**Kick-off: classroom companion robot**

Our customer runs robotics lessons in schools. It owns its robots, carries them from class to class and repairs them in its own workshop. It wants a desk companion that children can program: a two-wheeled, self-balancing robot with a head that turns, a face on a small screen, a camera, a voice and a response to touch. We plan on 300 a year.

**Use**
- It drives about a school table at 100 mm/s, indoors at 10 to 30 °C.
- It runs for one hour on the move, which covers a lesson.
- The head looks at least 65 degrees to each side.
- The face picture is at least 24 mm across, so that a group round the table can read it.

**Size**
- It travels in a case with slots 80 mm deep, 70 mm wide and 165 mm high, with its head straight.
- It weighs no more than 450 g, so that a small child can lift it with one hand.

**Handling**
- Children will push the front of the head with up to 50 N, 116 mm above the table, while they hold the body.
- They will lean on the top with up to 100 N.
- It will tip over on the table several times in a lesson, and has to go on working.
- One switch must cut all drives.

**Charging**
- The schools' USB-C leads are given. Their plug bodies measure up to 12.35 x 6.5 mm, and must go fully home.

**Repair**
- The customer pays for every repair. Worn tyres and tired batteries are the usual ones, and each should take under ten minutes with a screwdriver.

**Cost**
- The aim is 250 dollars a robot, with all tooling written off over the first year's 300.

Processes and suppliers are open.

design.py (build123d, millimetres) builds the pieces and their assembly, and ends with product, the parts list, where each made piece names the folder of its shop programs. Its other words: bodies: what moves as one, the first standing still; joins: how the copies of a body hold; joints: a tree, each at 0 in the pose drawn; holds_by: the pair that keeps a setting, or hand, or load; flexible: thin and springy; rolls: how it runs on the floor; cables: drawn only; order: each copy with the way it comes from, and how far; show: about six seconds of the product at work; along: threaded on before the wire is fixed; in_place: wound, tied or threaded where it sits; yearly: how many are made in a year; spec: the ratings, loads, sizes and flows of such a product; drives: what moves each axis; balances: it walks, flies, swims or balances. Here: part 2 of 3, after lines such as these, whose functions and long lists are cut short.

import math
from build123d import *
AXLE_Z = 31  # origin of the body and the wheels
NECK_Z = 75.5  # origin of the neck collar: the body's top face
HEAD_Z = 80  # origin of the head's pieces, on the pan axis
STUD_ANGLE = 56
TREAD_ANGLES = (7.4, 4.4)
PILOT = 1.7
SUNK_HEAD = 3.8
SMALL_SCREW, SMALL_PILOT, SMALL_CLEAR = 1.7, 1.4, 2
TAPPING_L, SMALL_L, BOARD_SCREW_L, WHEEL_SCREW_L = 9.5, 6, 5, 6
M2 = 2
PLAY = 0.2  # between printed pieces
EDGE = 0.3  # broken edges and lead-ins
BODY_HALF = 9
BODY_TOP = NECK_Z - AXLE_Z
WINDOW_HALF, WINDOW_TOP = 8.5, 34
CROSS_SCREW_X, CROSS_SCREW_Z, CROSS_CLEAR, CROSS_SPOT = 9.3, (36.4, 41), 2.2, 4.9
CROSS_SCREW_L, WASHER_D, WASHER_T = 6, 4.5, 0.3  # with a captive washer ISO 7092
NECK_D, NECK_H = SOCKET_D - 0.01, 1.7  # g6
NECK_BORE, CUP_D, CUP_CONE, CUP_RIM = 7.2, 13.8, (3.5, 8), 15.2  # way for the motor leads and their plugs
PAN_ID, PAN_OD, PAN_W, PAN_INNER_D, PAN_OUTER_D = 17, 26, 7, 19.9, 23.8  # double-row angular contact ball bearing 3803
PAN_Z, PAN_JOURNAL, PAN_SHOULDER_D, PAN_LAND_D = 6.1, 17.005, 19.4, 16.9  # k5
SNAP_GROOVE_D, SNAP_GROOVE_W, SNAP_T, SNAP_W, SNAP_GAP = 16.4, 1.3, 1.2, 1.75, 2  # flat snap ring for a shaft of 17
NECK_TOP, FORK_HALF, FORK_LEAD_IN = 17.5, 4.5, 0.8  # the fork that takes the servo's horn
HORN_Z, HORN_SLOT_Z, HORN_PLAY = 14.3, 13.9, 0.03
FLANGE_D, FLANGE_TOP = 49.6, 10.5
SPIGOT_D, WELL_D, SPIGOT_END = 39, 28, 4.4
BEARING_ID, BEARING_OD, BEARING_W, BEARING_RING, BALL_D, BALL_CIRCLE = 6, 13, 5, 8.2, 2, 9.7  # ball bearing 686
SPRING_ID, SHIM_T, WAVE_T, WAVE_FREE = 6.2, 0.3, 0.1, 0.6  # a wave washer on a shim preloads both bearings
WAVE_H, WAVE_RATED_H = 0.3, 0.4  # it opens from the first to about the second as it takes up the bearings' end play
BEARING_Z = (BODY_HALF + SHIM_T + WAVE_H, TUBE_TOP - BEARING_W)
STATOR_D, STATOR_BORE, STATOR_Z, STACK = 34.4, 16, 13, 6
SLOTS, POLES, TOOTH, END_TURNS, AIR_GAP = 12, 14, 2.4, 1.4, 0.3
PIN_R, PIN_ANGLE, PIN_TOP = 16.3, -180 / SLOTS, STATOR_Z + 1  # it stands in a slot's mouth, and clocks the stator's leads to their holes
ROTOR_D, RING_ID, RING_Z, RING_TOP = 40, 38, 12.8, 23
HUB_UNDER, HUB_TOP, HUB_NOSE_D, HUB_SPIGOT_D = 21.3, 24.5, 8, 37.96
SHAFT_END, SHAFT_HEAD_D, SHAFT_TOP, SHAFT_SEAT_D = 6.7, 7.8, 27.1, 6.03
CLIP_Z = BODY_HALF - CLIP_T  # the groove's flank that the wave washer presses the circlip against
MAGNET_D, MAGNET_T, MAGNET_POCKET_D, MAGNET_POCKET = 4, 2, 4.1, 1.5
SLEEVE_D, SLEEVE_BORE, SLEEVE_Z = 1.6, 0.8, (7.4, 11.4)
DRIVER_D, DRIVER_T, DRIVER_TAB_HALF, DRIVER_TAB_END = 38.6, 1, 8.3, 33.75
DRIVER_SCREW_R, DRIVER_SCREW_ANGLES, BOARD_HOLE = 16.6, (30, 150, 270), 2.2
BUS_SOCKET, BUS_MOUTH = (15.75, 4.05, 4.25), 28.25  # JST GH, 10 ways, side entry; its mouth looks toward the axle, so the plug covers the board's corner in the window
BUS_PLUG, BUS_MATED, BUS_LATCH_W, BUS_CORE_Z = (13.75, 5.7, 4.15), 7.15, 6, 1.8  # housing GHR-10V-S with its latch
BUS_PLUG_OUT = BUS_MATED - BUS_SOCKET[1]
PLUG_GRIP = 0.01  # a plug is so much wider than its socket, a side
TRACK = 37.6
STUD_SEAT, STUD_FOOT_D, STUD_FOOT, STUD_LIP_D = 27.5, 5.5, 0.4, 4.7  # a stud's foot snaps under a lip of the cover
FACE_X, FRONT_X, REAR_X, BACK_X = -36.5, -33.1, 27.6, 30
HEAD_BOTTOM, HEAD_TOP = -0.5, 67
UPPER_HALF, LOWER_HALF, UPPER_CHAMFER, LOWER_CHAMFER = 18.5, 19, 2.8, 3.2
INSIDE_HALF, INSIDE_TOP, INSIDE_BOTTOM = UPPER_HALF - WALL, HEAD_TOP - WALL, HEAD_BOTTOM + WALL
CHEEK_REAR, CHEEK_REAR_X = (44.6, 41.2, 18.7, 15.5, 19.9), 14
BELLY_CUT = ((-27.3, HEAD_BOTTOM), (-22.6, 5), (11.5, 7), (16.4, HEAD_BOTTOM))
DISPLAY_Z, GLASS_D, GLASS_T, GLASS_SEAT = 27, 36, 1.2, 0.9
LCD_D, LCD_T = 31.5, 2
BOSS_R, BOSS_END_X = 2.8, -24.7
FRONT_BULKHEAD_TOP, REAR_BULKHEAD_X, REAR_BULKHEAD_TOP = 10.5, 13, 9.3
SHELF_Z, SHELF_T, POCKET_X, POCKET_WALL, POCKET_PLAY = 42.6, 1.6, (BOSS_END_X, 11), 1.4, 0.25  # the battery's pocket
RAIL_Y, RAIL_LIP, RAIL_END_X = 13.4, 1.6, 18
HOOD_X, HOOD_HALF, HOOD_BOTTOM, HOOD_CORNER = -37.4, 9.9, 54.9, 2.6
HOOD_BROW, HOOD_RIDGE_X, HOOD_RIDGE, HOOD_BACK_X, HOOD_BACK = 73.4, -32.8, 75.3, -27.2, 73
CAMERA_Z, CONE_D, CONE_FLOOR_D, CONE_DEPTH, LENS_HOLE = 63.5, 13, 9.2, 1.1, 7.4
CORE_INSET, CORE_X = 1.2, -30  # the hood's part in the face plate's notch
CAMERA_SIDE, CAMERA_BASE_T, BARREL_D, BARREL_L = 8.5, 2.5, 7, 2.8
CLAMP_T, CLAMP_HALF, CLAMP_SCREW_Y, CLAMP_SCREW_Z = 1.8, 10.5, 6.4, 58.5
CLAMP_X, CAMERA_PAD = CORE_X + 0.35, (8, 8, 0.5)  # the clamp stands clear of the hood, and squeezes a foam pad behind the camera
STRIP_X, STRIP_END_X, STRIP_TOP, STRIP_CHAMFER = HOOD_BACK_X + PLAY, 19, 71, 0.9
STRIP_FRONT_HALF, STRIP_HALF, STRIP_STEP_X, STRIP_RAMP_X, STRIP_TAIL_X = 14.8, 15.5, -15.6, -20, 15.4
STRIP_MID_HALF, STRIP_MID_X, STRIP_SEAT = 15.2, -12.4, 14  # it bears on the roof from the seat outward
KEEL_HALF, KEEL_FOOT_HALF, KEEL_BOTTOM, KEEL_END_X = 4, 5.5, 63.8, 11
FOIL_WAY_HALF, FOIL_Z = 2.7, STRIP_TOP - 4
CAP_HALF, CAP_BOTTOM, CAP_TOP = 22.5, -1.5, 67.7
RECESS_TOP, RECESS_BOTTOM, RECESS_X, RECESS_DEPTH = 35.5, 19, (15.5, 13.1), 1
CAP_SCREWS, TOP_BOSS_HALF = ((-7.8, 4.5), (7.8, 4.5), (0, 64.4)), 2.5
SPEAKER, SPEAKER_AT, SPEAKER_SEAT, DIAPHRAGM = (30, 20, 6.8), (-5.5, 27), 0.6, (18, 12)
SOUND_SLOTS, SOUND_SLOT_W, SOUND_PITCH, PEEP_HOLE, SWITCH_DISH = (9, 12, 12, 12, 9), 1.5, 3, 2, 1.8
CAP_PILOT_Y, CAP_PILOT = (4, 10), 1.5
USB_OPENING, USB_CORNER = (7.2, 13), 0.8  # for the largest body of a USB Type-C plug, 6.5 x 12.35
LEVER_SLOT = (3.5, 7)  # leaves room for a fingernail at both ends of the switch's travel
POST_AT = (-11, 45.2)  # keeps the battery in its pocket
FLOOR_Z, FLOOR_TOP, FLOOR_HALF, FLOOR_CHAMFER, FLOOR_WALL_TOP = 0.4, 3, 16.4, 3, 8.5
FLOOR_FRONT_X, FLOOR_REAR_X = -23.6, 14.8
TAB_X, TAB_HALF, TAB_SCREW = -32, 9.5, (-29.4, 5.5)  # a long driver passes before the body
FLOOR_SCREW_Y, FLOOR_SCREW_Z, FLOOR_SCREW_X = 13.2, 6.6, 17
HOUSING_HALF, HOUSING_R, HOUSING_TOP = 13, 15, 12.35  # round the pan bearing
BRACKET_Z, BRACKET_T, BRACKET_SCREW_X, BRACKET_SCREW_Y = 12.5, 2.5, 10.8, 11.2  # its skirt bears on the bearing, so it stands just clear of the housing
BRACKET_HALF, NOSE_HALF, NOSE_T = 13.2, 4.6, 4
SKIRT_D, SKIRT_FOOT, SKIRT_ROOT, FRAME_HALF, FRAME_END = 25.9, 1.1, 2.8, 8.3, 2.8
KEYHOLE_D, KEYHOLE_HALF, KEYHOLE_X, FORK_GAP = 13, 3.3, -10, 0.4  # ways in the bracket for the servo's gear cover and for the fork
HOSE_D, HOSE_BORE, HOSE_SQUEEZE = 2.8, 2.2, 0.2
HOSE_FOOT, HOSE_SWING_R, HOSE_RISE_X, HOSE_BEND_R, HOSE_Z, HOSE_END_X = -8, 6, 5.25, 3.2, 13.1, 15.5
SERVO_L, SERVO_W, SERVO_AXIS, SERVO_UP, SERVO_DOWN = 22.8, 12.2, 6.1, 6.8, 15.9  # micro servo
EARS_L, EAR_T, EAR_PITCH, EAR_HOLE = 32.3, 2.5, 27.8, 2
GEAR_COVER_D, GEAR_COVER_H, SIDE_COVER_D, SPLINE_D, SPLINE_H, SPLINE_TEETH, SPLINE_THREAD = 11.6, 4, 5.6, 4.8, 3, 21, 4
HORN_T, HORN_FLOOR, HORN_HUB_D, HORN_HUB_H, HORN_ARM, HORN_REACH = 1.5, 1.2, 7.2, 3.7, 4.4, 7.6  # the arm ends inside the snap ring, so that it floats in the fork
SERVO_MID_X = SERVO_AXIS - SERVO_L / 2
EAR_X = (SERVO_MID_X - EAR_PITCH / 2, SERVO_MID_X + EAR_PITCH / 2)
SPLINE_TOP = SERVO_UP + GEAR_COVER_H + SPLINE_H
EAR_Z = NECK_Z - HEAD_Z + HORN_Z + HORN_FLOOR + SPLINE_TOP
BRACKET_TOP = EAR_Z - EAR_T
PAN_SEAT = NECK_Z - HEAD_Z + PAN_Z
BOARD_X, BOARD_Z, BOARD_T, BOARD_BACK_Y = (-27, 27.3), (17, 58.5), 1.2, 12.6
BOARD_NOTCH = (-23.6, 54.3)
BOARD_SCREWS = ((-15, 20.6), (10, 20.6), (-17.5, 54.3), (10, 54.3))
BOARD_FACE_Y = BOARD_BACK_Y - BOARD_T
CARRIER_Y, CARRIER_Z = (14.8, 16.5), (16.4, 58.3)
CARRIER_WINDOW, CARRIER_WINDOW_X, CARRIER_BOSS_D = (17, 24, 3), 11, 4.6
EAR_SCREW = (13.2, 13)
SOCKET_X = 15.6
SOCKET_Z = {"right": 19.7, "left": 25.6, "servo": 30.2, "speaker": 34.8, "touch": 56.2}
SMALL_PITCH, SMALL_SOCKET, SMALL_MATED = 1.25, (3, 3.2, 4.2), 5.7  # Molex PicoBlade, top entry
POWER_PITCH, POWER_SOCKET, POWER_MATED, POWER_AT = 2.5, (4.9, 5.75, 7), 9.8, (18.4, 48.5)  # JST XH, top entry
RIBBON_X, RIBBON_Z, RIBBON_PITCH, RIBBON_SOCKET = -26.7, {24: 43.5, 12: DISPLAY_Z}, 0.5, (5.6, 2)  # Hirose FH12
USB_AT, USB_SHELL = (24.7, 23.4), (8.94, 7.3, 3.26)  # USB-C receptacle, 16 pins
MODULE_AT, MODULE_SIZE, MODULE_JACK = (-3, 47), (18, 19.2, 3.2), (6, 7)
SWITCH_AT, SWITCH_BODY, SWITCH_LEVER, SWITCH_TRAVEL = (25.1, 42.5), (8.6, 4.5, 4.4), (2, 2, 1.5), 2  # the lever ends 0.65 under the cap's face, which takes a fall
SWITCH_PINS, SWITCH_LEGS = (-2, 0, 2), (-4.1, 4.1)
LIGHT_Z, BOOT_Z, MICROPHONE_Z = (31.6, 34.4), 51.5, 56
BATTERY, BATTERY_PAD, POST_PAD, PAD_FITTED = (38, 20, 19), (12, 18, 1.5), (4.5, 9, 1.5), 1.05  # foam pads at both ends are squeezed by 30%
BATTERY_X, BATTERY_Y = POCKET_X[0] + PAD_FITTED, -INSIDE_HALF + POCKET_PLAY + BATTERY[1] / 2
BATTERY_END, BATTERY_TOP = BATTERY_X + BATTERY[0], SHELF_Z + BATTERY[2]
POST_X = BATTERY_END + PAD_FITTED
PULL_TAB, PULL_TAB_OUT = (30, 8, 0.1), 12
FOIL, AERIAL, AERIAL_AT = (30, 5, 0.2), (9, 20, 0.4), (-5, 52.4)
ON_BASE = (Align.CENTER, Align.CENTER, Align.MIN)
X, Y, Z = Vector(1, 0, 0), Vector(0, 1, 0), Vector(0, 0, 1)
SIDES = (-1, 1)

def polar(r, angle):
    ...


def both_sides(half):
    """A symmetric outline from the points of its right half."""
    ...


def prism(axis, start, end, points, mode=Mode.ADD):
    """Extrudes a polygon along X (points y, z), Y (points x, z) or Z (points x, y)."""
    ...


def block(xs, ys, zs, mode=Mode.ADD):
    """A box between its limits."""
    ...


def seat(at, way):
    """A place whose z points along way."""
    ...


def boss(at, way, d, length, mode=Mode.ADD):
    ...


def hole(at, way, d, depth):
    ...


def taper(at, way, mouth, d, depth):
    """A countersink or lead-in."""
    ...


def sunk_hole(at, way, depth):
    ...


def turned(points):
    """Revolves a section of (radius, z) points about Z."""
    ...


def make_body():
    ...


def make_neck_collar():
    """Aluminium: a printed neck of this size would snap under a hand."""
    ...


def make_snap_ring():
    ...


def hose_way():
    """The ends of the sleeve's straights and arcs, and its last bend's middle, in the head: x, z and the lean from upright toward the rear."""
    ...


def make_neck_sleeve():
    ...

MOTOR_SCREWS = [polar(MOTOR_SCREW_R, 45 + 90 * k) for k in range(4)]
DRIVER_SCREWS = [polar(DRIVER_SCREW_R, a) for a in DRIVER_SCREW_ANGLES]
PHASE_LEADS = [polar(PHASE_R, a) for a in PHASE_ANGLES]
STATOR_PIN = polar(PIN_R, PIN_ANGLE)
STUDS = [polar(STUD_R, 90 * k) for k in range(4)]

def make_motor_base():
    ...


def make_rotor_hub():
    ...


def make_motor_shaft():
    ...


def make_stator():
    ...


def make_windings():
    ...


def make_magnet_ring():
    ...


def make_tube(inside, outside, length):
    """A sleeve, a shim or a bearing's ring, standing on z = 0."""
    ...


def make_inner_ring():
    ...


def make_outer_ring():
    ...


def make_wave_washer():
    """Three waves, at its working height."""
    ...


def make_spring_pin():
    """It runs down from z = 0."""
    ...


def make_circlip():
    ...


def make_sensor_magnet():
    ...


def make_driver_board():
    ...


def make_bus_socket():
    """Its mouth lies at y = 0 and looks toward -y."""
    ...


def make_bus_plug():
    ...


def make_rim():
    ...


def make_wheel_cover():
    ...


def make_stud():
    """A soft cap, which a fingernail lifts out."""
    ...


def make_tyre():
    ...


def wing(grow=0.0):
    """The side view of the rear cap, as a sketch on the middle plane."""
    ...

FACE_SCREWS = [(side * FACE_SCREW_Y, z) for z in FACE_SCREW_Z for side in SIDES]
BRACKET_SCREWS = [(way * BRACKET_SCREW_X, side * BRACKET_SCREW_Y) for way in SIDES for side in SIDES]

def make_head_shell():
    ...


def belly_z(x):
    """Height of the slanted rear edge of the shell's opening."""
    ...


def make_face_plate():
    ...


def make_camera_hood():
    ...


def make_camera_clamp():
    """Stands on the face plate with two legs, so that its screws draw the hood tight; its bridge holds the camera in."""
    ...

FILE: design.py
def make_top_strip():
    def section(half):
        return both_sides(((half, HEAD_TOP), (half, STRIP_TOP - STRIP_CHAMFER), (half - STRIP_CHAMFER, STRIP_TOP)))

    with BuildPart() as strip:
        # it widens in two steps, and its tail slopes down to the roof
        for start, half in ((STRIP_X, STRIP_FRONT_HALF), (STRIP_STEP_X, STRIP_MID_HALF), (STRIP_MID_X, STRIP_HALF)):
            prism(X, start, STRIP_END_X, section(half))
        prism(Y, -STRIP_HALF, STRIP_HALF, ((STRIP_TAIL_X, STRIP_TOP), (STRIP_END_X - 1.9, STRIP_TOP - 0.8), (STRIP_END_X, HEAD_TOP + EDGE), (STRIP_END_X, STRIP_TOP)), Mode.SUBTRACT)
        # its front narrows to the hood's width, and the ramp carries the hood's slope on
        for side in SIDES:
            prism(Z, HEAD_TOP, STRIP_TOP, ((STRIP_X, side * HOOD_HALF), (STRIP_RAMP_X, side * STRIP_HALF), (STRIP_X, side * STRIP_HALF)), Mode.SUBTRACT)
        prism(Y, EDGE - HOOD_HALF, HOOD_HALF - EDGE, ((STRIP_X, HOOD_BACK - 0.1), (STRIP_RAMP_X, STRIP_TOP - STRIP_CHAMFER), (STRIP_X, STRIP_TOP - STRIP_CHAMFER)))
        under = INSIDE_TOP - PLAY
        prism(X, STRIP_X, KEEL_END_X, both_sides(((KEEL_FOOT_HALF, KEEL_BOTTOM), (KEEL_FOOT_HALF, under), (KEEL_HALF, under), (KEEL_HALF, HEAD_TOP))))
        block((STRIP_X, KEEL_END_X), (-FOIL_WAY_HALF, FOIL_WAY_HALF), (KEEL_BOTTOM, FOIL_Z), Mode.SUBTRACT)  # brings the touch foil near the finger
        for side in SIDES:  # over the slotted roof it bears only beside the side walls
            block((STRIP_X, KEEL_END_X), (side * KEEL_HALF, side * STRIP_SEAT), (HEAD_TOP, HEAD_TOP + EDGE), Mode.SUBTRACT)
    return strip.part


def make_rear_cap():
    with BuildPart() as cap:
        extrude(wing(), amount=CAP_HALF, both=True)
        for side in SIDES:
            with BuildSketch(Plane.XZ.offset(side * CAP_HALF)) as recess:
                with BuildLine():
                    Polyline((RECESS_X[0], RECESS_TOP), (RECESS_X[1], RECESS_BOTTOM), (BACK_X, RECESS_BOTTOM), (BACK_X, RECESS_TOP), close=True)
                make_face()
                fillet(recess.vertices().sort_by(Axis.X)[:2], 1.3)
            extrude(amount=RECESS_DEPTH, dir=side * Y, mode=Mode.SUBTRACT)
        chamfer([e for e in cap.edges() if abs(e.center().Y) > CAP_HALF - 0.01], 0.4)
        # two wings are left, which clasp the shell
        upper, lower = UPPER_HALF + PLAY, LOWER_HALF + PLAY
        prism(X, 0, REAR_X, both_sides(((lower, CAP_BOTTOM), (lower, CHEEK_REAR[3]), (upper, CHEEK_REAR[0]), (upper, CAP_TOP))), Mode.SUBTRACT)
        with BuildSketch(Plane.YZ.offset(POST_X)):
            with Locations(POST_AT):
                RectangleRounded(POST_PAD[1], POST_PAD[0], 1)
        extrude(amount=REAR_X - POST_X)
        for side in SIDES:
            block((REAR_X - CAP_PILOT, REAR_X), [side * y for y in CAP_PILOT_Y], (INSIDE_TOP - PLAY - CAP_PILOT, INSIDE_TOP - PLAY))  # pilots under the shell's roof
        # seat and slots for the speaker
        with BuildSketch(Plane.YZ.offset(REAR_X)):
            with Locations(SPEAKER_AT):
                RectangleRounded(SPEAKER[1] + 2 * PLAY, SPEAKER[0] + 2 * PLAY, 2)
        extrude(amount=SPEAKER_SEAT, mode=Mode.SUBTRACT)
        lever_at = (BOARD_FACE_Y - SWITCH_BODY[2] / 2, SWITCH_AT[1])
        with BuildSketch(Plane.YZ.offset(BACK_X - SWITCH_DISH)):  # a dish, so that a fingernail gets hold of the switch
            with Locations(lever_at):
                Rectangle(*LEVER_SLOT)
        extrude(amount=SWITCH_DISH, taper=-45, mode=Mode.SUBTRACT)
        with BuildSketch(Plane.YZ.offset(BACK_X)):
            for k, length in enumerate(SOUND_SLOTS, -(len(SOUND_SLOTS) // 2)):
                with Locations((SPEAKER_AT[0], SPEAKER_AT[1] + k * SOUND_PITCH)):
                    SlotOverall(length, SOUND_SLOT_W)
            # openings for the charging plug, the switch, two lights, the boot button and the microphone, which listens through the board
            with Locations((BOARD_FACE_Y - USB_SHELL[2] / 2, USB_AT[1])):
                RectangleRounded(*USB_OPENING, USB_CORNER)
            with Locations(lever_at):
                Rectangle(*LEVER_SLOT)
            with Locations(*[(BOARD_FACE_Y - 0.8, z) for z in (*LIGHT_Z, BOOT_Z)], ((BOARD_BACK_Y + CARRIER_Y[0]) / 2, MICROPHONE_Z)):
                Circle(PEEP_HOLE / 2)
        extrude(amount=REAR_X - BACK_X, mode=Mode.SUBTRACT)
        for y, z in (*CAP_SCREWS, EAR_SCREW):
            sunk_hole((BACK_X, y, z), -X, BACK_X - REAR_X)
    return cap.part


def make_head_floor():
    inner = FLOOR_HALF - 1.4
    with BuildPart() as floor:
        tray = both_sides(((FLOOR_HALF - FLOOR_CHAMFER, FLOOR_Z), (FLOOR_HALF, FLOOR_Z + FLOOR_CHAMFER), (FLOOR_HALF, FLOOR_WALL_TOP), (inner, FLOOR_WALL_TOP), (inner, FLOOR_TOP + 1), (inner - 1, FLOOR_TOP)))
        prism(X, FLOOR_FRONT_X, FLOOR_REAR_X, tray)
        block((TAB_X, FLOOR_FRONT_X), (-TAB_HALF, TAB_HALF), (FLOOR_Z, FLOOR_TOP))
        block((-HOUSING_HALF, HOUSING_HALF), (-FLOOR_HALF, FLOOR_HALF), (FLOOR_Z + FLOOR_CHAMFER, HOUSING_TOP))
        block((-HOUSING_HALF, HOUSING_HALF), (-inner, inner), (FLOOR_TOP, HOUSING_TOP))
        # the rear end follows the shell's opening, but for the round housing between the bulkheads
        end = BELLY_CUT[3][0]
        prism(Y, -FLOOR_HALF, FLOOR_HALF, ((end - 0.5, HEAD_BOTTOM), (REAR_BULKHEAD_X, belly_z(REAR_BULKHEAD_X + 0.5)), (REAR_BULKHEAD_X, HOUSING_TOP), (end + 1, HOUSING_TOP), (end + 1, HEAD_BOTTOM)), Mode.SUBTRACT)
        with BuildSketch(Plane.XY.offset(FLOOR_Z)):
            Circle(HOUSING_R)
            Rectangle(2 * HOUSING_R, 2 * BRACKET_HALF, mode=Mode.INTERSECT)
        extrude(amount=HOUSING_TOP - FLOOR_Z)
        # bored seat H7 of the pan bearing, with a lip under its outer ring; above it the bracket's skirt has its pilot
        hole((0, 0, FLOOR_Z), Z, PAN_OUTER_D, HOUSING_TOP)
        hole((0, 0, PAN_SEAT), Z, PAN_OD, HOUSING_TOP)
        taper((0, 0, PAN_SEAT + PAN_W), -Z, PAN_OD + EDGE, PAN_OD, EDGE)
        hole((0, 0, PAN_SEAT + PAN_W), Z, PAN_OD + EDGE, HOUSING_TOP)
        taper((0, 0, HOUSING_TOP), -Z, PAN_OD + 3 * EDGE, PAN_OD + EDGE, EDGE)
        hole((0, 0, HOSE_Z), X, HOSE_D - HOSE_SQUEEZE, HOSE_END_X)  # saddle for the leads' sleeve
        for x, y in BRACKET_SCREWS:
            hole((x, y, HOUSING_TOP), -Z, SMALL_PILOT, SMALL_L - BRACKET_T + 0.8)
        for side in SIDES:
            sunk_hole((TAB_SCREW[0], side * TAB_SCREW[1], FLOOR_Z), Z, FLOOR_TOP)
            hole((FLOOR_SCREW_X, side * FLOOR_SCREW_Y, FLOOR_SCREW_Z), -X, PILOT, TAPPING_L + 0.7)
    return floor.part


def make_servo_bracket():
    foot, outside, inside = PAN_SEAT + PAN_W, SKIRT_D / 2, SKIRT_D / 2 - SKIRT_FOOT
    rim, fork_top = (NECK_Z - HEAD_Z + z + FORK_GAP for z in (CUP_RIM, NECK_TOP))
    with BuildPart() as bracket:
        # the skirt clamps the pan bearing's outer ring, and hands it the head's weight
        turned([(0, BRACKET_Z), (outside, BRACKET_Z), (outside, foot), (inside, foot), (inside, foot + SNAP_GROOVE_W), (outside - SKIRT_ROOT, rim), (0, rim)])
        with BuildSketch(Plane.XY.offset(BRACKET_Z)):
            RectangleRounded(2 * (HOUSING_HALF - PLAY), 2 * BRACKET_HALF, 2)
            Circle(BRACKET_HALF - 0.1)
            with Locations(*BRACKET_SCREWS):
                Circle(SMALL_CLEAR / 2, mode=Mode.SUBTRACT)
        extrude(amount=BRACKET_T)
        block((0, FLOOR_REAR_X), (-NOSE_HALF, NOSE_HALF), (BRACKET_Z, BRACKET_Z + NOSE_T))
        with BuildSketch(Plane.XY.offset(BRACKET_Z)):
            with Locations((SERVO_MID_X, 0)):
                RectangleRounded(EAR_PITCH + 2 * FRAME_END, 2 * FRAME_HALF, 2)
        extrude(amount=BRACKET_TOP - BRACKET_Z)
        # the neck's fork runs in this recess, and meets its straight end at 90 degrees each way, before the horn can reach the leads
        with BuildSketch(Plane.XY.offset(rim)):
            Circle(PAN_LAND_D / 2 + FORK_GAP)
            with Locations((FORK_HALF, 0)):
                Rectangle(PAN_OD, PAN_OD, align=(Align.MIN, Align.CENTER), mode=Mode.SUBTRACT)
        extrude(amount=fork_top - rim, mode=Mode.SUBTRACT)
        # ways for the servo's case, its gear cover and its horn
        with Locations((SERVO_MID_X, 0, BRACKET_Z + BRACKET_T)):
            Box(SERVO_L + 0.5, SERVO_W + 0.5, BRACKET_TOP, align=ON_BASE, mode=Mode.SUBTRACT)
        with BuildSketch(Plane.XY.offset(rim)):
            Circle(KEYHOLE_D / 2)
            Rectangle(-KEYHOLE_X, 2 * KEYHOLE_HALF, align=(Align.MAX, Align.CENTER))
        extrude(amount=BRACKET_Z + BRACKET_T - rim, mode=Mode.SUBTRACT)
        # a tunnel for the leads' sleeve, which the nose squeezes onto the floor's saddle
        for width, end in ((HOSE_D + 2 * EDGE, outside), (HOSE_D - HOSE_SQUEEZE, HOSE_END_X)):
            hole((0, 0, HOSE_Z), X, width, end)
            block((0, end), (-width / 2, width / 2), (foot, HOSE_Z), Mode.SUBTRACT)
        for x in EAR_X:
            hole((x, 0, BRACKET_TOP), -Z, SMALL_PILOT, SMALL_L - EAR_T + 0.8)
    return bracket.part


def make_board_carrier():
    ear_x, ear_bottom = RAIL_END_X + 1, EAR_SCREW[1] - 3.4
    with BuildPart() as carrier:
        front = BOSS_END_X + PLAY
        prism(Y, *CARRIER_Y, ((front, CARRIER_Z[0] + 1), (front + 1, CARRIER_Z[0]), (ear_x, CARRIER_Z[0]), (ear_x, ear_bottom), (REAR_X, ear_bottom), (REAR_X, CARRIER_Z[1]), (front + 1, CARRIER_Z[1]), (front, CARRIER_Z[1] - 1)))
        block((ear_x, REAR_X), (EAR_SCREW[0] - BOSS_R, CARRIER_Y[0]), (ear_bottom, CARRIER_Z[0]))
        with BuildSketch(Plane.XZ.offset(-CARRIER_Y[1])):  # windows let the board's back breathe
            with Locations(*[(side * CARRIER_WINDOW_X, sum(CARRIER_Z) / 2) for side in SIDES]):
                RectangleRounded(*CARRIER_WINDOW)
        extrude(amount=CARRIER_Y[1] - CARRIER_Y[0], mode=Mode.SUBTRACT)
        for x, z in BOARD_SCREWS:
            boss((x, BOARD_BACK_Y, z), Y, CARRIER_BOSS_D, CARRIER_Y[0] - BOARD_BACK_Y)
            hole((x, BOARD_BACK_Y, z), Y, SMALL_PILOT, CARRIER_Y[1])
        hole((REAR_X, *EAR_SCREW), -X, PILOT, 7.8)
    return carrier.part


def make_main_board():
    (x0, x1), (y0, y1) = BOARD_X, BOARD_Z
    with BuildPart() as board:
        prism(Z, 0, BOARD_T, ((x0, y0), (x1, y0), (x1, y1), (BOARD_NOTCH[0], y1), BOARD_NOTCH, (x0, BOARD_NOTCH[1])))
        fillet(board.edges().filter_by(Axis.Z), 1)
        for places, d in ((BOARD_SCREWS, SMALL_CLEAR), ([(SWITCH_AT[0], SWITCH_AT[1] + v) for v in SWITCH_PINS], 0.9), ([(SWITCH_AT[0], SWITCH_AT[1] + v) for v in SWITCH_LEGS], 1.5)):
            with Locations(*places):
                Hole(d / 2)
    return board.part


# ================================================================ bought units

def make_servo_case():
    """The ears' underside lies on z = 0, and the output points to +z."""
    with BuildPart() as case:
        block((SERVO_AXIS - SERVO_L, SERVO_AXIS), (-SERVO_W / 2, SERVO_W / 2), (-SERVO_DOWN, SERVO_UP))
        fillet(case.edges().filter_by(Axis.Z), 0.6)
        with BuildSketch():
            with Locations((SERVO_MID_X, 0)):
                RectangleRounded(EARS_L, SERVO_W, 1)
            with Locations(*[(x, 0) for x in EAR_X]):
                Circle(EAR_HOLE / 2, mode=Mode.SUBTRACT)
        extrude(amount=EAR_T)
        boss((0, 0, SERVO_UP), Z, GEAR_COVER_D, GEAR_COVER_H)
        boss((-GEAR_COVER_D / 2 - 0.8, 0, SERVO_UP), Z, SIDE_COVER_D, GEAR_COVER_H)
        hole((0, 0, SERVO_UP + GEAR_COVER_H), -Z, SPLINE_D + 0.1, 4)
    return case.part


def make_servo_output():
    with BuildPart() as output:
        boss((0, 0, SPLINE_TOP), -Z, SPLINE_D, SPLINE_H + 4)
        with Locations((0, 0, SPLINE_TOP - SPLINE_H / 2 + 0.2)):
            with PolarLocations(SPLINE_D / 2, SPLINE_TEETH):
                Box(0.5, 0.3, SPLINE_H - 0.4, mode=Mode.SUBTRACT)
        hole((0, 0, SPLINE_TOP), -Z, M2, SPLINE_THREAD)
    return output.part


def make_servo_horn():
    """Its flat face lies on z = 0, its splined hub points to +z, and its arm to -x."""
    with BuildPart() as horn:
        block((-HORN_REACH, 0), (-HORN_ARM / 2, HORN_ARM / 2), (0, HORN_T))
        boss((0, 0, 0), Z, HORN_HUB_D, HORN_HUB_H)
        hole((0, 0, HORN_FLOOR), Z, SPLINE_D + 0.04, HORN_HUB_H)
        with Locations((0, 0, HORN_FLOOR)):
            with PolarLocations(SPLINE_D / 2, SPLINE_TEETH):
                Box(0.4, 0.26, HORN_HUB_H - HORN_FLOOR, align=ON_BASE)
        Hole(BOARD_HOLE / 2)
    return horn.part


def make_display():
    """Its glass rests on z = 0 and looks toward +z."""
    with BuildPart() as display:
        Cylinder(GLASS_D / 2, GLASS_T, align=ON_BASE)
        fillet(display.edges().group_by(Axis.Z)[-1], 0.5)
        boss((0, 0, 0), -Z, LCD_D, LCD_T)
    return display.part


def make_camera():
    """Its back lies on z = 0."""
    top = CAMERA_BASE_T + BARREL_L
    with BuildPart() as camera:
        Box(CAMERA_SIDE, CAMERA_SIDE, CAMERA_BASE_T, align=ON_BASE)
        boss((0, 0, 0), Z, BARREL_D, top)
        hole((0, 0, top), -Z, BARREL_D - 1, EDGE)
        taper((0, 0, top - EDGE), -Z, BARREL_D - 1.8, 3.6, 0.6)
        with Locations((0, 0, top - 2.6)):
            Sphere(2.3)
    return camera.part


def make_speaker():
    """Its gasket lies on z = 0, and its closed back points to +z."""
    with BuildPart() as speaker:
        Box(*SPEAKER, align=ON_BASE)
        fillet(speaker.edges().filter_by(Axis.Z), 2)
        with BuildSketch():
            SlotOverall(*DIAPHRAGM)
        extrude(amount=1, mode=Mode.SUBTRACT)
    return speaker.part


def make_pad(size, corner):
    """A battery, a foam pad or a foil, lying on z = 0."""
    with BuildPart() as pad:
        Box(*size, align=ON_BASE)
        fillet(pad.edges().filter_by(Axis.X if size[2] > 2 * corner else Axis.Z), corner)
    return pad.part


def make_socket(ways, pitch, size):
    long, (wide, high) = (ways - 1) * pitch + size[0], size[1:]
    with BuildPart() as socket:
        Box(long, wide, high, align=ON_BASE)
        block((0.5 - long / 2, long / 2 - 0.5), (0.5 - wide / 2, wide / 2 - 0.5), (1.2, high), Mode.SUBTRACT)
        block((-0.6, 0.6), (0, wide / 2), (1.2, high), Mode.SUBTRACT)  # keyway
    return socket.part


def make_plug(ways, pitch, size, mated):
    long, (wide, high) = (ways - 1) * pitch + size[0], size[1:]
    with BuildPart() as plug:
        Box(long - 1 + 2 * PLUG_GRIP, wide - 1 + 2 * PLUG_GRIP, mated, align=ON_BASE)
        split(bisect_by=Plane.XY.offset(1.2))
        block((-0.55, 0.55), (0, wide / 2), (1.2, mated))
        block((-long / 2, long / 2), (-wide / 2, wide / 2), (mated - 0.8, mated))  # grip
    return plug.part


def make_ribbon_socket(ways):
    """Its mouth lies at x = 0 and looks toward -x."""
    half, (depth, high) = (ways - 1) * RIBBON_PITCH / 2 + 1.8, RIBBON_SOCKET
    with BuildPart() as socket:
        block((0, depth), (-half, half), (0, high))
        block((0, 3), (1.25 - half, half - 1.25), (0.75, 1.25), Mode.SUBTRACT)
    return socket.part


def make_usb_socket():
    wide, long, high = USB_SHELL
    with BuildPart() as socket:
        with BuildSketch(Plane.YZ.offset(-long / 2)):
            with Locations((0, high / 2)):
                RectangleRounded(wide, high, 1.4)
        extrude(amount=long)
        with BuildSketch(Plane.YZ.offset(long / 2)):
            with Locations((0, high / 2)):
                RectangleRounded(8.34, 2.56, 1.1)
                Rectangle(6.7, 0.7, mode=Mode.SUBTRACT)
        extrude(amount=-6.2, mode=Mode.SUBTRACT)
    return socket.part


def make_controller():
    wide, long, high = MODULE_SIZE
    with BuildPart() as module:
        Box(wide, long, 0.8, align=ON_BASE)
        Box(wide - 2.2, long - 1.6, high, align=ON_BASE)
        block((MODULE_JACK[0] - 2.5, wide / 2), (MODULE_JACK[1] - 2.5, long / 2), (0.8, high), Mode.SUBTRACT)
        boss((*MODULE_JACK, 0.8), Z, 2, 2)
    return module.part


def make_switch_body():
    """The lever points to -y and slides along x."""
    (long, deep, high), (wide, _, thick) = SWITCH_BODY, SWITCH_LEVER
    with BuildPart() as body:
        with Locations(Location((0, 0, high / 2), (90, 0, 0))):
            Box(long - 0.4, high - 0.4, deep)  # base
            with Locations((0, 0, 0.4)):
                Box(long, high, deep - 0.8)  # steel frame folded round it
            with Locations((0, 0, deep / 2)):
                Box(wide + SWITCH_TRAVEL + 0.2, thick + 0.2, 2, mode=Mode.SUBTRACT)
        for places, size, middle in ((SWITCH_PINS, (0.6, 0.4), -1.2), (SWITCH_LEGS, (0.3, 1.1), -1)):
            with Locations(*[(x, 0, middle) for x in places]):
                Box(*size, 4)
    return body.part


def make_switch_lever():
    """At the -x end of its travel."""
    (_, deep, high), (wide, out, thick) = SWITCH_BODY, SWITCH_LEVER
    with BuildPart() as lever:
        with Locations(Location((-SWITCH_TRAVEL / 2, 0, high / 2), (90, 0, 0))):
            with Locations((0, 0, deep / 2 - 0.95)):
                Box(wide, thick, out + 0.95, align=ON_BASE)
    return lever.part


def cross_recess(top):
    with BuildPart() as recess:
        with Locations((0, 0, top - 1.1)):
            Cone(0.35, 1.1, 1.1, align=ON_BASE)
        with BuildSketch(Plane.XY.offset(top)):
            Rectangle(3, 0.5)
            Rectangle(0.5, 3)
        extrude(amount=-2, mode=Mode.INTERSECT)
    return recess.part


def screw_tip(d, length, pointed):
    return ((0, -length), (0.2, -length), (d / 2, 0.8 * d - length)) if pointed else ((0, -length), (d / 2 - 0.25, -length), (d / 2, 0.25 - length))


def make_pan_screw(d, length, head, high, pointed=False):
    with BuildPart() as screw:
        turned([*screw_tip(d, length, pointed), (d / 2, 0), (head / 2, 0), (head / 2, high), (0, high)])
        fillet(screw.edges().group_by(Axis.Z)[-1], 0.8)
        add(cross_recess(high), mode=Mode.SUBTRACT)
    return screw.part


def make_neck_screw():
    """Its washer is captive, and lies on z = 0."""
    with BuildPart() as screw:
        with Locations((0, 0, WASHER_T)):
            add(make_pan_screw(M2, CROSS_SCREW_L, 4, 1.6))
        boss((0, 0, 0), Z, WASHER_D, WASHER_T)
    return screw.part


def make_sunk_screw(d, length, pointed=False):
    """Its origin is the middle of the head's top."""
    with BuildPart() as screw:
        turned([*screw_tip(d, length, pointed), (d / 2, (d - SUNK_HEAD) / 2 - 0.05), (SUNK_HEAD / 2, -0.05), (SUNK_HEAD / 2, 0), (0, 0)])
        add(cross_recess(0), mode=Mode.SUBTRACT)
    return screw.part


# ================================================================ places

BODY, NECK, HEAD = Pos(0, 0, AXLE_Z), Pos(0, 0, NECK_Z), Pos(0, 0, HEAD_Z)
MOTORS = [BODY * Rot(0, 0, turn) * Rot(90, 0, 0) for turn in (0, 180)]  # left, right
WHEELS = [motor * Rot(0, 0, angle) for motor, angle in zip(MOTORS, (STUD_ANGLE, -STUD_ANGLE))]
TYRES = [Pos(0, side * TRACK / 2, AXLE_Z) * Rot(90, 0, 0) * Rot(0, 0, angle) for side, angle in zip(SIDES, TREAD_ANGLES)]
DRIVERS = [motor * Pos(0, 0, SPIGOT_END - DRIVER_T) for motor in MOTORS]
BUS_SOCKETS = [motor * Pos(0, BUS_MOUTH, SPIGOT_END) for motor in MOTORS]
SERVO = HEAD * Pos(0, 0, EAR_Z) * Rot(180, 0, 0)
BOARD = HEAD * Pos(0, BOARD_BACK_Y, 0) * Rot(90, 0, 0)


def on_board(x, y):
    return BOARD * Pos(x, y, BOARD_T)


def lead_socket(name):
    return on_board(*POWER_AT) * Rot(0, 0, 90) if name == "battery" else on_board(SOCKET_X, SOCKET_Z[name])


if __name__ == "__main__":
    base, hub, shaft, stator, windings, ring = make_motor_base(), make_rotor_hub(), make_motor_shaft(), make_stator(), make_windings(), make_magnet_ring()

    inner_ring, outer_ring = make_inner_ring(), make_outer_ring()
    circlip, magnet, driver, bus_socket, bus_plug = make_circlip(), make_sensor_magnet(), make_driver_board(), make_bus_socket(), make_bus_plug()
    rim, cover, stud, tyre, sleeve = make_rim(), make_wheel_cover(), make_stud(), make_tyre(), make_tube(SLEEVE_BORE, SLEEVE_D, SLEEVE_Z[1] - SLEEVE_Z[0])
    socket_3, plug_3 = make_socket(3, SMALL_PITCH, SMALL_SOCKET), make_plug(3, SMALL_PITCH, SMALL_SOCKET, SMALL_MATED)
    socket_2, plug_2 = make_socket(2, SMALL_PITCH, SMALL_SOCKET), make_plug(2, SMALL_PITCH, SMALL_SOCKET, SMALL_MATED)
    screw, sunk, wheel_screw = make_pan_screw(2.2, TAPPING_L, 4.2, 1.8, pointed=True), make_sunk_screw(2.2, TAPPING_L, pointed=True), make_sunk_screw(M2, WHEEL_SCREW_L)
    small_screw, board_screw = (make_pan_screw(SMALL_SCREW, length, 3.4, 1.3) for length in (SMALL_L, BOARD_SCREW_L))
    m2x4, neck_screw = make_pan_screw(M2, 4, 4, 1.6), make_neck_screw()
    pin, shim, wave_washer = make_spring_pin(), make_tube(BEARING_ID, BEARING_RING, SHIM_T), make_wave_washer()
    assembly = Compound(children=[
        BODY * make_body(),  # Body-1
        NECK * make_neck_collar(),  # Neck collar-1
        *[BODY * seat((CROSS_SCREW_X, 0, z), X) * neck_screw for z in CROSS_SCREW_Z],  # Neck screw
        NECK * Pos(0, 0, PAN_Z) * make_tube(PAN_ID, PAN_INNER_D, PAN_W),  # Pan bearing inner ring-1
        NECK * Pos(0, 0, PAN_Z) * make_tube(PAN_INNER_D + 0.2, PAN_OD, PAN_W),  # Pan bearing outer ring-1
        NECK * Pos(0, 0, PAN_Z + PAN_W) * make_snap_ring(),  # Snap ring-1
        *[motor * base for motor in MOTORS],  # Motor base
        *[motor * Pos(x, y, FLANGE_TOP) * screw for motor in MOTORS for x, y in MOTOR_SCREWS],  # Motor screw
        *[motor * Pos(x, y, SLEEVE_Z[0]) * sleeve for motor in MOTORS for x, y in PHASE_LEADS],  # Lead sleeve
        *[motor * Pos(*STATOR_PIN, PIN_TOP) * pin for motor in MOTORS],  # Stator pin
        *[motor * stator for motor in MOTORS],  # Stator
        *[motor * windings for motor in MOTORS],  # Windings
        *[motor * Pos(0, 0, z) * outer_ring for motor in MOTORS for z in BEARING_Z],  # Bearing outer ring
        *[motor * Pos(0, 0, z) * inner_ring for motor in MOTORS for z in BEARING_Z],  # Bearing inner ring
        *[place * driver for place in DRIVERS],  # Driver board
        *[place * seat((x, y, 0), -Z) * m2x4 for place in DRIVERS for x, y in DRIVER_SCREWS],  # Driver screw
        *[place * bus_socket for place in BUS_SOCKETS],  # Bus socket
        *[place * bus_plug for place in BUS_SOCKETS],  # Bus plug
        *[wheel * shaft for wheel in WHEELS],  # Motor shaft
        *[wheel * hub for wheel in WHEELS],  # Rotor hub
        *[wheel * ring for wheel in WHEELS],  # Magnet ring
        *[wheel * Pos(0, 0, BODY_HALF + SHIM_T) * wave_washer for wheel in WHEELS],  # Wave washer
        *[wheel * Pos(0, 0, BODY_HALF) * shim for wheel in WHEELS],  # Bearing shim
        *[wheel * Pos(0, 0, CLIP_Z) * circlip for wheel in WHEELS],  # Circlip
        *[wheel * Pos(0, 0, SHAFT_END + MAGNET_POCKET - MAGNET_T) * magnet for wheel in WHEELS],  # Sensor magnet
        *[wheel * rim for wheel in WHEELS],  # Rim
        *[wheel * Pos(x, y, STUD_SEAT) * wheel_screw for wheel in WHEELS for x, y in STUDS],  # Wheel screw
        *[place * tyre for place in TYRES],  # Tyre
        *[wheel * cover for wheel in WHEELS],  # Wheel cover
        *[wheel * Pos(x, y, 0) * stud for wheel in WHEELS for x, y in STUDS],  # Stud
        NECK * Pos(0, 0, HORN_Z) * make_servo_horn(),  # Servo horn-1
        NECK * seat((0, 0, HORN_Z), -Z) * m2x4,  # Spline screw-1
        SERVO * make_servo_output(),  # Servo output-1
        SERVO * make_servo_case(),  # Servo case-1
        *[HEAD * Pos(x, 0, EAR_Z) * small_screw for x in EAR_X],  # Servo screw
        HEAD * make_servo_bracket(),  # Servo bracket-1
        *[HEAD * Pos(x, y, BRACKET_Z + BRACKET_T) * small_screw for x, y in BRACKET_SCREWS],  # Bracket screw
        HEAD * make_neck_sleeve(),  # Neck sleeve-1
        HEAD * make_head_floor(),  # Head floor-1
        *[HEAD * seat((TAB_SCREW[0], side * TAB_SCREW[1], FLOOR_Z), -Z) * sunk for side in SIDES],  # Tab screw
        *[HEAD * seat((FLOOR_SCREW_X, side * FLOOR_SCREW_Y, FLOOR_SCREW_Z), X) * screw for side in SIDES],  # Floor screw
        HEAD * make_head_shell(),  # Head shell-1
        HEAD * make_top_strip(),  # Top strip-1
        HEAD * Pos(KEEL_END_X - 2 - FOIL[0] / 2, 0, FOIL_Z - FOIL[2]) * make_pad(FOIL, 1),  # Touch foil-1
        HEAD * Pos(BATTERY_X, BATTERY_Y, SHELF_Z + BATTERY[2] / 2) * Rot(0, -90, 0) * make_pad(BATTERY_PAD, 1),  # Battery pad-1
        HEAD * Pos(BATTERY_END + PULL_TAB_OUT - PULL_TAB[0] / 2, BATTERY_Y - 1, BATTERY_TOP) * make_pad(PULL_TAB, 2),  # Pull tab-1
        HEAD * Pos(POST_X, *POST_AT) * Rot(0, -90, 0) * make_pad(POST_PAD, 1),  # Post pad-1
        HEAD * Pos(BATTERY_X + BATTERY[0] / 2, BATTERY_Y, SHELF_Z) * make_pad(BATTERY, 2),  # Battery-1
        HEAD * make_face_plate(),  # Face plate-1
        *[HEAD * seat((FACE_X, y, z), -X) * sunk for y, z in FACE_SCREWS],  # Face screw
        HEAD * seat((FACE_X + GLASS_SEAT, 0, DISPLAY_Z), -X) * make_display(),  # Display-1
        HEAD * make_camera_hood(),  # Camera hood-1
        HEAD * seat((CORE_X, 0, CAMERA_Z), -X) * make_camera(),  # Camera-1
        HEAD * seat((CORE_X, 0, CAMERA_Z), X) * make_pad(CAMERA_PAD, 1),  # Camera pad-1
        HEAD * make_camera_clamp(),  # Camera clamp-1
        *[HEAD * seat((CLAMP_X + CLAMP_T, side * CLAMP_SCREW_Y, CLAMP_SCREW_Z), X) * small_screw for side in SIDES],  # Clamp screw
        HEAD * make_rear_cap(),  # Rear cap-1
        *[HEAD * seat((BACK_X, y, z), X) * sunk for y, z in (*CAP_SCREWS, EAR_SCREW)],  # Cap screw
        HEAD * Pos(REAR_X + SPEAKER_SEAT, *SPEAKER_AT) * Rot(0, -90, 0) * make_speaker(),  # Speaker-1
        HEAD * Pos(REAR_X, *AERIAL_AT) * Rot(0, -90, 0) * make_pad(AERIAL, 1),  # Aerial-1
        HEAD * make_board_carrier(),  # Board carrier-1
        BOARD * make_main_board(),  # Main board-1
        *[on_board(x, y) * board_screw for x, y in BOARD_SCREWS],  # Board screw
        on_board(*MODULE_AT) * make_controller(),  # Controller module-1
        on_board(*USB_AT) * make_usb_socket(),  # USB socket-1
        on_board(*SWITCH_AT) * Rot(0, 0, 90) * make_switch_body(),  # Power switch-1
        on_board(SWITCH_AT[0], SWITCH_AT[1] + SWITCH_TRAVEL) * Rot(0, 0, 90) * make_switch_lever(),  # Switch lever-1
        on_board(RIBBON_X, RIBBON_Z[24]) * make_ribbon_socket(24),  # Camera socket-1
        on_board(RIBBON_X, RIBBON_Z[12]) * make_ribbon_socket(12),  # Display socket-1
        *[lead_socket(name) * socket_3 for name in ("left", "right", "servo")],  # Drive socket
        *[lead_socket(name) * plug_3 for name in ("left", "right", "servo")],  # Drive plug
        *[lead_socket(name) * socket_2 for name in ("speaker", "touch")],  # Signal socket
        *[lead_socket(name) * plug_2 for name in ("speaker", "touch")],  # Signal plug
        lead_socket("battery") * make_socket(3, POWER_PITCH, POWER_SOCKET),  # Battery socket-1
        lead_socket("battery") * make_plug(3, POWER_PITCH, POWER_SOCKET, POWER_MATED),  # Battery plug-1
    ])


# ================================================================ product

def copies(name, first, last):
    return [f"{name}-{n}" for n in range(first, last + 1)]


def own(name, k, each=1):
    """The copies of a piece that belong to wheel k (1 left, 2 right)."""
    return copies(name, each * (k - 1) + 1, each * k)


def printed(folder, finish):
    return {"folder": folder, "material": "PLA", "finish": finish}


def own_screw(name, finish, d, pitch, length, start=0):
    """A screw that the catalogue lacks; a negative pitch cuts its own thread."""
    return {"bought": name, "material": "steel", "finish": finish, "grams": round(0.007 * d * d * length, 2),
            "threads": [{"male": True, "d": d, "pitch": pitch, "from": [0, 0, -start], "to": [0, 0, -length]}]}


def small_screws(length):
    return own_screw(f"pan head thread-forming screw for plastics {SMALL_SCREW} x {length}, cross recess", "nickel", SMALL_SCREW, -0.6, length)


def unit(name, material, finish, grams):
    return {"bought": name, "material": material, "finish": finish, "grams": grams}


def foam_pad(size):
    return unit("self-adhesive foam pad {} x {} x {}".format(*size), "foam", "black", round(0.0003 * math.prod(size), 2))


def put(names, way=None, travel=25):
    step = {"put": [names] if isinstance(names, str) else names}
    return step if way is None else {**step, "from": list(way), "travel": travel}


def slid(names, *path):
    return {"put": [names] if isinstance(names, str) else names, "path": [list(move) for move in path]}


def in_body(x, y, z, way=None):
    return ["body", [x, y, z]] + ([list(way)] if way else [])


def in_head(x, y, z, way=None):
    return ["head", [x, y, HEAD_Z + z]] + ([list(way)] if way else [])


def plug_x(way, ways):
    return SOCKET_X + (way - (ways - 1) / 2) * SMALL_PITCH


def into_plug(name, way, ways):
    """The end of a core in its way of a small plug on the main board."""
    return in_head(plug_x(way, ways), BOARD_FACE_Y - SMALL_MATED, SOCKET_Z[name], Y)


def core(colour, *through, d=0.7):
    return {"d": d, "finish": f"{colour} rubber", "through": list(through)}


def ribbon(*through):
    return {"d": 0.3, "finish": "#c8781e plastic", "through": list(through)}


BUS_CORES = ("black", "red", "yellow")  # ground, 7.4 V, data


def motor_core(name, side, way):
    """From its plug the lead passes the board's waist, and hangs in a loop between the drivers, which lets the motor come out far enough to unplug it.
    It rises on the pan axis, where it twists, and runs in the sleeve past the horn and through the clamp on its way to the main board."""
    x, plug_end = side * (4.5 - way) * SMALL_PITCH, AXLE_Z + BUS_MOUTH - BUS_PLUG_OUT
    aft, y = polar(0.72, 90 * (1 + side) + 60 * (way - 1))  # the six cores lie in a ring
    in_sleeve = [in_head(u + polar(aft, lean)[0], y, v - polar(aft, lean)[1], (*polar(1, lean)[1:], 0, polar(1, lean)[0])) for u, v, lean in hose_way()]
    return core(BUS_CORES[way],
                in_body(x, side * (SPIGOT_END + BUS_CORE_Z), plug_end, -Z), in_body(x, side * 3.9, plug_end - 2.6, -side * Y), in_body(x, side * 1.7, plug_end - 5, -Z),
                in_body(x, side * 1.7, 42, -Z), in_body(x, -side * 0.5, 39.8, -side * Y), in_body(x, -side * 2.7, 42, Z), in_body(x, -side * 2.7, 50, Z),
                in_body(aft, y, AXLE_Z + WINDOW_TOP, Z), *in_sleeve, in_head(18.4 + aft, y, HOSE_Z + 2.9, Z), into_plug(name, way, 3))


def motor_steps(k, out):
    rotor = {"group": f"rotor {k}", "steps": [put(f"Rotor hub-{k}"), put(f"Motor shaft-{k}", out), put(f"Magnet ring-{k}", -out), put(f"Sensor magnet-{k}", -out)]}
    driver = {"group": f"driver {k}", "steps": [put(f"Driver board-{k}"), put(f"Bus socket-{k}", out)]}
    motor = {"group": f"motor {k}", "steps": [
        put(f"Motor base-{k}"),
        put([f"Bearing outer ring-{2 * k - 1}", f"Bearing inner ring-{2 * k - 1}"], -out),
        put([f"Bearing outer ring-{2 * k}", f"Bearing inner ring-{2 * k}"], out),
        put([*own("Lead sleeve", k, 3), f"Stator pin-{k}"], out),
        put([f"Stator-{k}", f"Windings-{k}"], out),
        rotor, put(f"@rotor {k}", out), put(f"Wave washer-{k}", -out), put(f"Bearing shim-{k}", -out), put(f"Circlip-{k}", -out),
        driver, put(f"@driver {k}", -out), put(own("Driver screw", k, 3), -out),  # then the phase leads are soldered
        slid(f"Bus plug-{k}", -2.8 * Z, 25 * out.Y * X)]}  # the lead hangs out of the body's window by then
    wheel = {"group": f"wheel {k}", "steps": [put(f"Rim-{k}"), put(f"Tyre-{k}", -out)]}
    return [motor, put(f"@motor {k}", out, 35), put(own("Motor screw", k, 4), out),
            wheel, put(f"@wheel {k}", out), put(f"Wheel cover-{k}", out), put(own("Wheel screw", k, 4), out), put(own("Stud", k, 4), out)]


def wheel_copies(k):
    return [*(f"{name}-{k}" for name in ("Motor shaft", "Rotor hub", "Magnet ring", "Wave washer", "Bearing shim", "Circlip", "Sensor magnet", "Rim", "Tyre", "Wheel cover")),
            *own("Bearing inner ring", k, 2), *own("Wheel screw", k, 4), *own("Stud", k, 4)]


def motor_joins(k):
    return [[f"Stator-{k}", f"Motor base-{k}", "glue"], [f"Magnet ring-{k}", f"Rotor hub-{k}", "glue"], [f"Motor shaft-{k}", f"Rotor hub-{k}", "press"],
            [f"Sensor magnet-{k}", f"Motor shaft-{k}", "glue"], [f"Tyre-{k}", f"Rim-{k}", "press"],
            [f"Bus socket-{k}", f"Driver board-{k}", "solder"], [f"Bus plug-{k}", f"Bus socket-{k}", "press"],
            *[[ring, f"Motor base-{k}", "press"] for ring in own("Bearing outer ring", k, 2)],
            *[[piece, f"Motor base-{k}", "press"] for piece in (*own("Lead sleeve", k, 3), f"Stator pin-{k}")],
            *[[stud, f"Wheel cover-{k}", "snap"] for stud in own("Stud", k, 4)]]


WHITE, GREY = "#ececec plastic", "#939395 plastic"
MOTOR_RATED, MOTOR_PEAK, SERVO_RATED, SERVO_STALL = 0.04, 0.09, 0.07, 0.2  # N m
MOTOR = f"frameless outer-rotor brushless motor {ROTOR_D} x {STACK}, {SLOTS} slots, {POLES} poles, 7.4 V, {MOTOR_RATED} N m"
SERVO_NAME = f"serial bus servo micro 14 g, metal gears, 7.4 V, {SERVO_STALL} N m"
SWITCH = "slide switch SPDT, 8.6 x 4.4, 2 mm travel, lever 2, right angle"
PAN_BEARING = f"double-row angular contact ball bearing 3803-ZZ, {PAN_ID} x {PAN_OD} x {PAN_W}"
SOCKETS = [*copies("Drive socket", 1, 3), *copies("Signal socket", 1, 2), "Battery socket-1"]
PLUGS = [name.replace("socket", "plug") for name in SOCKETS]
SOLDERED = [*SOCKETS, "Controller module-1", "USB socket-1", "Camera socket-1", "Display socket-1"]

product = {
    "name": "RIG-Hover two-wheeled balancing companion robot",
    "yearly": 300,
    "pieces": {
        "Body": printed("body", WHITE),
        "Neck collar": {"folder": "neck_collar", "material": "aluminium 6061-T6", "finish": "#ececec paint",
                        "threads": [{"male": False, "d": M2, "pitch": 0.4, "from": [NECK_D / 2, 0, z - BODY_TOP], "to": [NECK_BORE / 2, 0, z - BODY_TOP]} for z in CROSS_SCREW_Z]},
        "Head shell": printed("head_shell", WHITE),
        "Head floor": printed("head_floor", WHITE),
        "Rear cap": printed("rear_cap", WHITE),
        "Face plate": printed("face_plate", GREY),
        "Camera hood": printed("camera_hood", GREY),
        "Top strip": printed("top_strip", GREY),
        "Camera clamp": printed("camera_clamp", GREY),
        "Servo bracket": printed("servo_bracket", GREY),
        "Board carrier": printed("board_carrier", GREY),
        "Rim": printed("rim", WHITE),
        "Wheel cover": printed("wheel_cover", WHITE),
        "Stud": {"folder": "stud", "material": "silicone", "finish": "#ee7010 rubber"},
        "Tyre": {"folder": "tyre", "material": "silicone", "finish": "#969698 rubber"},
        "Motor base": {"folder": "motor_base", "material": "aluminium 6061-T6", "finish": "aluminium",
                       "threads": [{"male": False, "d": M2, "pitch": 0.4, "from": [x, y, SPIGOT_END], "to": [x, y, FLANGE_TOP]} for x, y in DRIVER_SCREWS]},
        "Rotor hub": {"folder": "rotor_hub", "material": "aluminium 6061-T6", "finish": "aluminium",
                      "threads": [{"male": False, "d": M2, "pitch": 0.4, "from": [x, y, HUB_TOP], "to": [x, y, HUB_UNDER]} for x, y in STUDS]},
        "Motor shaft": {"folder": "motor_shaft", "material": "stainless steel 303", "finish": "stainless steel"},
        "Driver board": {"folder": "driver_board", "material": "FR4", "finish": "green"},
        "Main board": {"folder": "main_board", "material": "FR4", "finish": "green"},
        "Stator": unit(MOTOR, "laminated silicon steel", "steel", 17),
        "Windings": unit(MOTOR, "copper", "copper", 11),
        "Magnet ring": unit(MOTOR, "steel ring with neodymium magnets", "nickel", 16),
        "Lead sleeve": unit("insulating sleeving 0.8 x 1.6, cut to 4", "silicone", "white rubber", 0.01),
        "Bearing outer ring": {"bought": "BEARING 686"},
        "Bearing inner ring": {"bought": "BEARING 686"},
        "Pan bearing outer ring": unit(PAN_BEARING, "bearing steel", "steel", 7),
        "Pan bearing inner ring": unit(PAN_BEARING, "bearing steel", "steel", 4),
        "Snap ring": {**unit(f"flat snap ring for a shaft of {PAN_ID}, {SNAP_T} thick, groove {SNAP_GROOVE_D} x {SNAP_GROOVE_W}", "spring steel", "blackened spring steel", 0.9), "flexible": True},
        "Neck sleeve": unit(f"silicone sleeving {HOSE_BORE} x {HOSE_D}, cut to 32, on the motor leads", "silicone", "black rubber", 0.09),
        "Stator pin": {**unit("slotted spring pin ISO 8752 1.5 x 8, heavy duty, 1.58 kN", "spring steel", "oiled spring steel", 0.066), "flexible": True},
        "Wave washer": {**unit(f"wave spring washer {SPRING_ID} x {BEARING_RING} x {WAVE_T}, free height {WAVE_FREE}, 5 N at {WAVE_RATED_H}", "spring steel", "bright steel", 0.02), "flexible": True},
        "Bearing shim": unit(f"shim ring {BEARING_ID} x {BEARING_RING} x {SHIM_T}, steel", "steel", "bright steel", 0.06),
        "Circlip": {**unit("shaft circlip DIN 471 6 x 0.7, groove 5.7 x 0.8", "spring steel", "blackened spring steel", 0.14), "flexible": True},
        "Sensor magnet": unit(f"diametrically magnetised encoder disc, NdFeB N35, {MAGNET_D} across, {MAGNET_T} thick", "neodymium", "nickel", 0.19),
        "Servo case": unit(SERVO_NAME, "pa6, glass-filled", "black plastic", 13),
        "Servo output": {**unit(SERVO_NAME, "brass", "brass", 0.8),
                         "threads": [{"male": False, "d": M2, "pitch": 0.4, "from": [0, 0, SPLINE_TOP], "to": [0, 0, SPLINE_TOP - SPLINE_THREAD]}]},
        "Servo horn": unit(f"single horn for a 21-tooth micro spline, its arm cut to {HORN_REACH}", "pom", "white plastic", 0.2),
        "Display": unit("round TFT display 1.09 inch, 240 x 240, SPI, 3.3 V, with cover glass 36", "glass", "#07081c glossy plastic", 6),
        "Camera": unit("camera module 8.5 x 8.5, parallel interface, 2.8 V, 24-way ribbon", "plastic", "black plastic", 0.6),
        "Speaker": unit("boxed loudspeaker 30 x 20 x 6.8, 8 ohm, 2 W, with self-adhesive gasket", "abs", "black plastic", 6),
        "Battery": unit("lithium polymer battery pack 2S, 7.4 V, 650 mAh, with protection, balancer and thermistor", "cells in aluminium foil", "#2a5fb0 plastic", 31),
        "Battery pad": foam_pad(BATTERY_PAD),
        "Post pad": foam_pad(POST_PAD),
        "Camera pad": foam_pad(CAMERA_PAD),
        "Pull tab": {**unit("battery pull tab 30 x 8, polyester film, self-adhesive but for its end", "pet", "black", 0.03), "flexible": True},
        "Touch foil": unit("self-adhesive copper foil 30 x 5 with lead", "copper", "copper", 0.15),
        "Aerial": unit("self-adhesive 2.4 GHz film aerial 20 x 9 with U.FL lead", "polyimide", "black", 0.4),
        "Controller module": unit("ESP32-S3-WROOM-1U-N16R8 module, 3.3 V", "nickel silver shield on epoxy board", "nickel", 2.4),
        "USB socket": unit("USB-C receptacle, 16 pins, 5 V", "stainless steel", "stainless steel", 0.8),
        "Power switch": unit(SWITCH, "zinc steel", "zinc steel", 0.37),
        "Switch lever": unit(SWITCH, "pom", "black plastic", 0.04),
        "Camera socket": unit("ribbon socket FH12, 24 ways, 0.5 pitch", "plastic", "#d9cfb4 plastic", 0.3),
        "Display socket": unit("ribbon socket FH12, 12 ways, 0.5 pitch", "plastic", "#d9cfb4 plastic", 0.2),
        # the bus plug carries three cores; its other ways are empty, and load the driver's firmware
        "Bus socket": unit("socket JST GH, 10 ways, 1.25 pitch, side entry", "pa6", "white plastic", 0.4),
        "Bus plug": unit("plug JST GH, GHR-10V-S, 10 ways, 1.25 pitch", "pa6", "white plastic", 0.2),
        "Drive socket": unit("socket PicoBlade, 3 ways, 1.25 pitch", "pa6", "white plastic", 0.08),
        "Drive plug": unit("plug PicoBlade, 3 ways, 1.25 pitch", "pa6", "white plastic", 0.06),
        "Signal socket": unit("socket PicoBlade, 2 ways, 1.25 pitch", "pa6", "white plastic", 0.06),
        "Signal plug": unit("plug PicoBlade, 2 ways, 1.25 pitch", "pa6", "white plastic", 0.05),
        "Battery socket": unit("socket JST XH, 3 ways, 2.5 pitch, 3 A", "pa6", "white plastic", 0.35),
        "Battery plug": unit("plug JST XH, 3 ways, 2.5 pitch, 3 A", "pa6", "white plastic", 0.25),
        **{name: {"bought": f"TAPPING 2.2x{TAPPING_L}"} for name in ("Motor screw", "Floor screw")},
        **{name: own_screw(f"countersunk tapping screw ISO 7050 ST2.2 x {TAPPING_L}, cross recess", "blackened steel", 2.2, -0.8, TAPPING_L, 1) for name in ("Tab screw", "Face screw", "Cap screw")},
        **{name: small_screws(SMALL_L) for name in ("Servo screw", "Bracket screw", "Clamp screw")},
        "Board screw": small_screws(BOARD_SCREW_L),
        # the M2 screws are bought with a locking patch on their threads, which isn't drawn
        **{name: {"bought": "ISO7045 M2x4"} for name in ("Driver screw", "Spline screw")},
        "Neck screw": own_screw(f"pan head screw M2 x {CROSS_SCREW_L} with captive washer {WASHER_D}, cross recess, with locking patch", "zinc steel", M2, 0.4, CROSS_SCREW_L - WASHER_T),
        "Wheel screw": own_screw(f"countersunk screw ISO 7046 M2 x {WHEEL_SCREW_L}, cross recess, with locking patch", "zinc steel", M2, 0.4, WHEEL_SCREW_L, 1),
    },
    "bodies": {
        "body": ["Body-1"],
        "left wheel": wheel_copies(1),
        "right wheel": wheel_copies(2),
        "head": [*(f"{name}-1" for name in ("Head shell", "Head floor", "Pan bearing outer ring", "Neck sleeve", "Servo bracket", "Servo case",
                                            "Top strip", "Touch foil", "Battery", "Battery pad", "Pull tab", "Post pad", "Face plate", "Display", "Camera hood",
                                            "Camera", "Camera pad", "Camera clamp", "Rear cap", "Speaker", "Aerial", "Board carrier", "Main board", "Power switch")),
                 *SOLDERED, *PLUGS, *copies("Servo screw", 1, 2), *copies("Bracket screw", 1, 4), *copies("Tab screw", 1, 2), *copies("Floor screw", 1, 2),
                 *copies("Face screw", 1, 4), *copies("Clamp screw", 1, 2), *copies("Cap screw", 1, 4), *copies("Board screw", 1, 4)],
        "switch": ["Switch lever-1"],
    },
    "joins": [
        *motor_joins(1), *motor_joins(2), ["Pan bearing inner ring-1", "Neck collar-1", "press"],
        ["Display-1", "Face plate-1", "glue"], ["Speaker-1", "Rear cap-1", "glue"], ["Aerial-1", "Rear cap-1", "glue"], ["Touch foil-1", "Top strip-1", "glue"],
        ["Battery pad-1", "Battery-1", "glue"], ["Pull tab-1", "Battery-1", "glue"], ["Post pad-1", "Rear cap-1", "glue"], ["Camera pad-1", "Camera-1", "glue"],
        *[[name, "Main board-1", "solder"] for name in (*SOLDERED, "Power switch-1")],
        *[[plug, socket, "press"] for plug, socket in zip(PLUGS, SOCKETS)],  # friction locks, which fingers undo
    ],
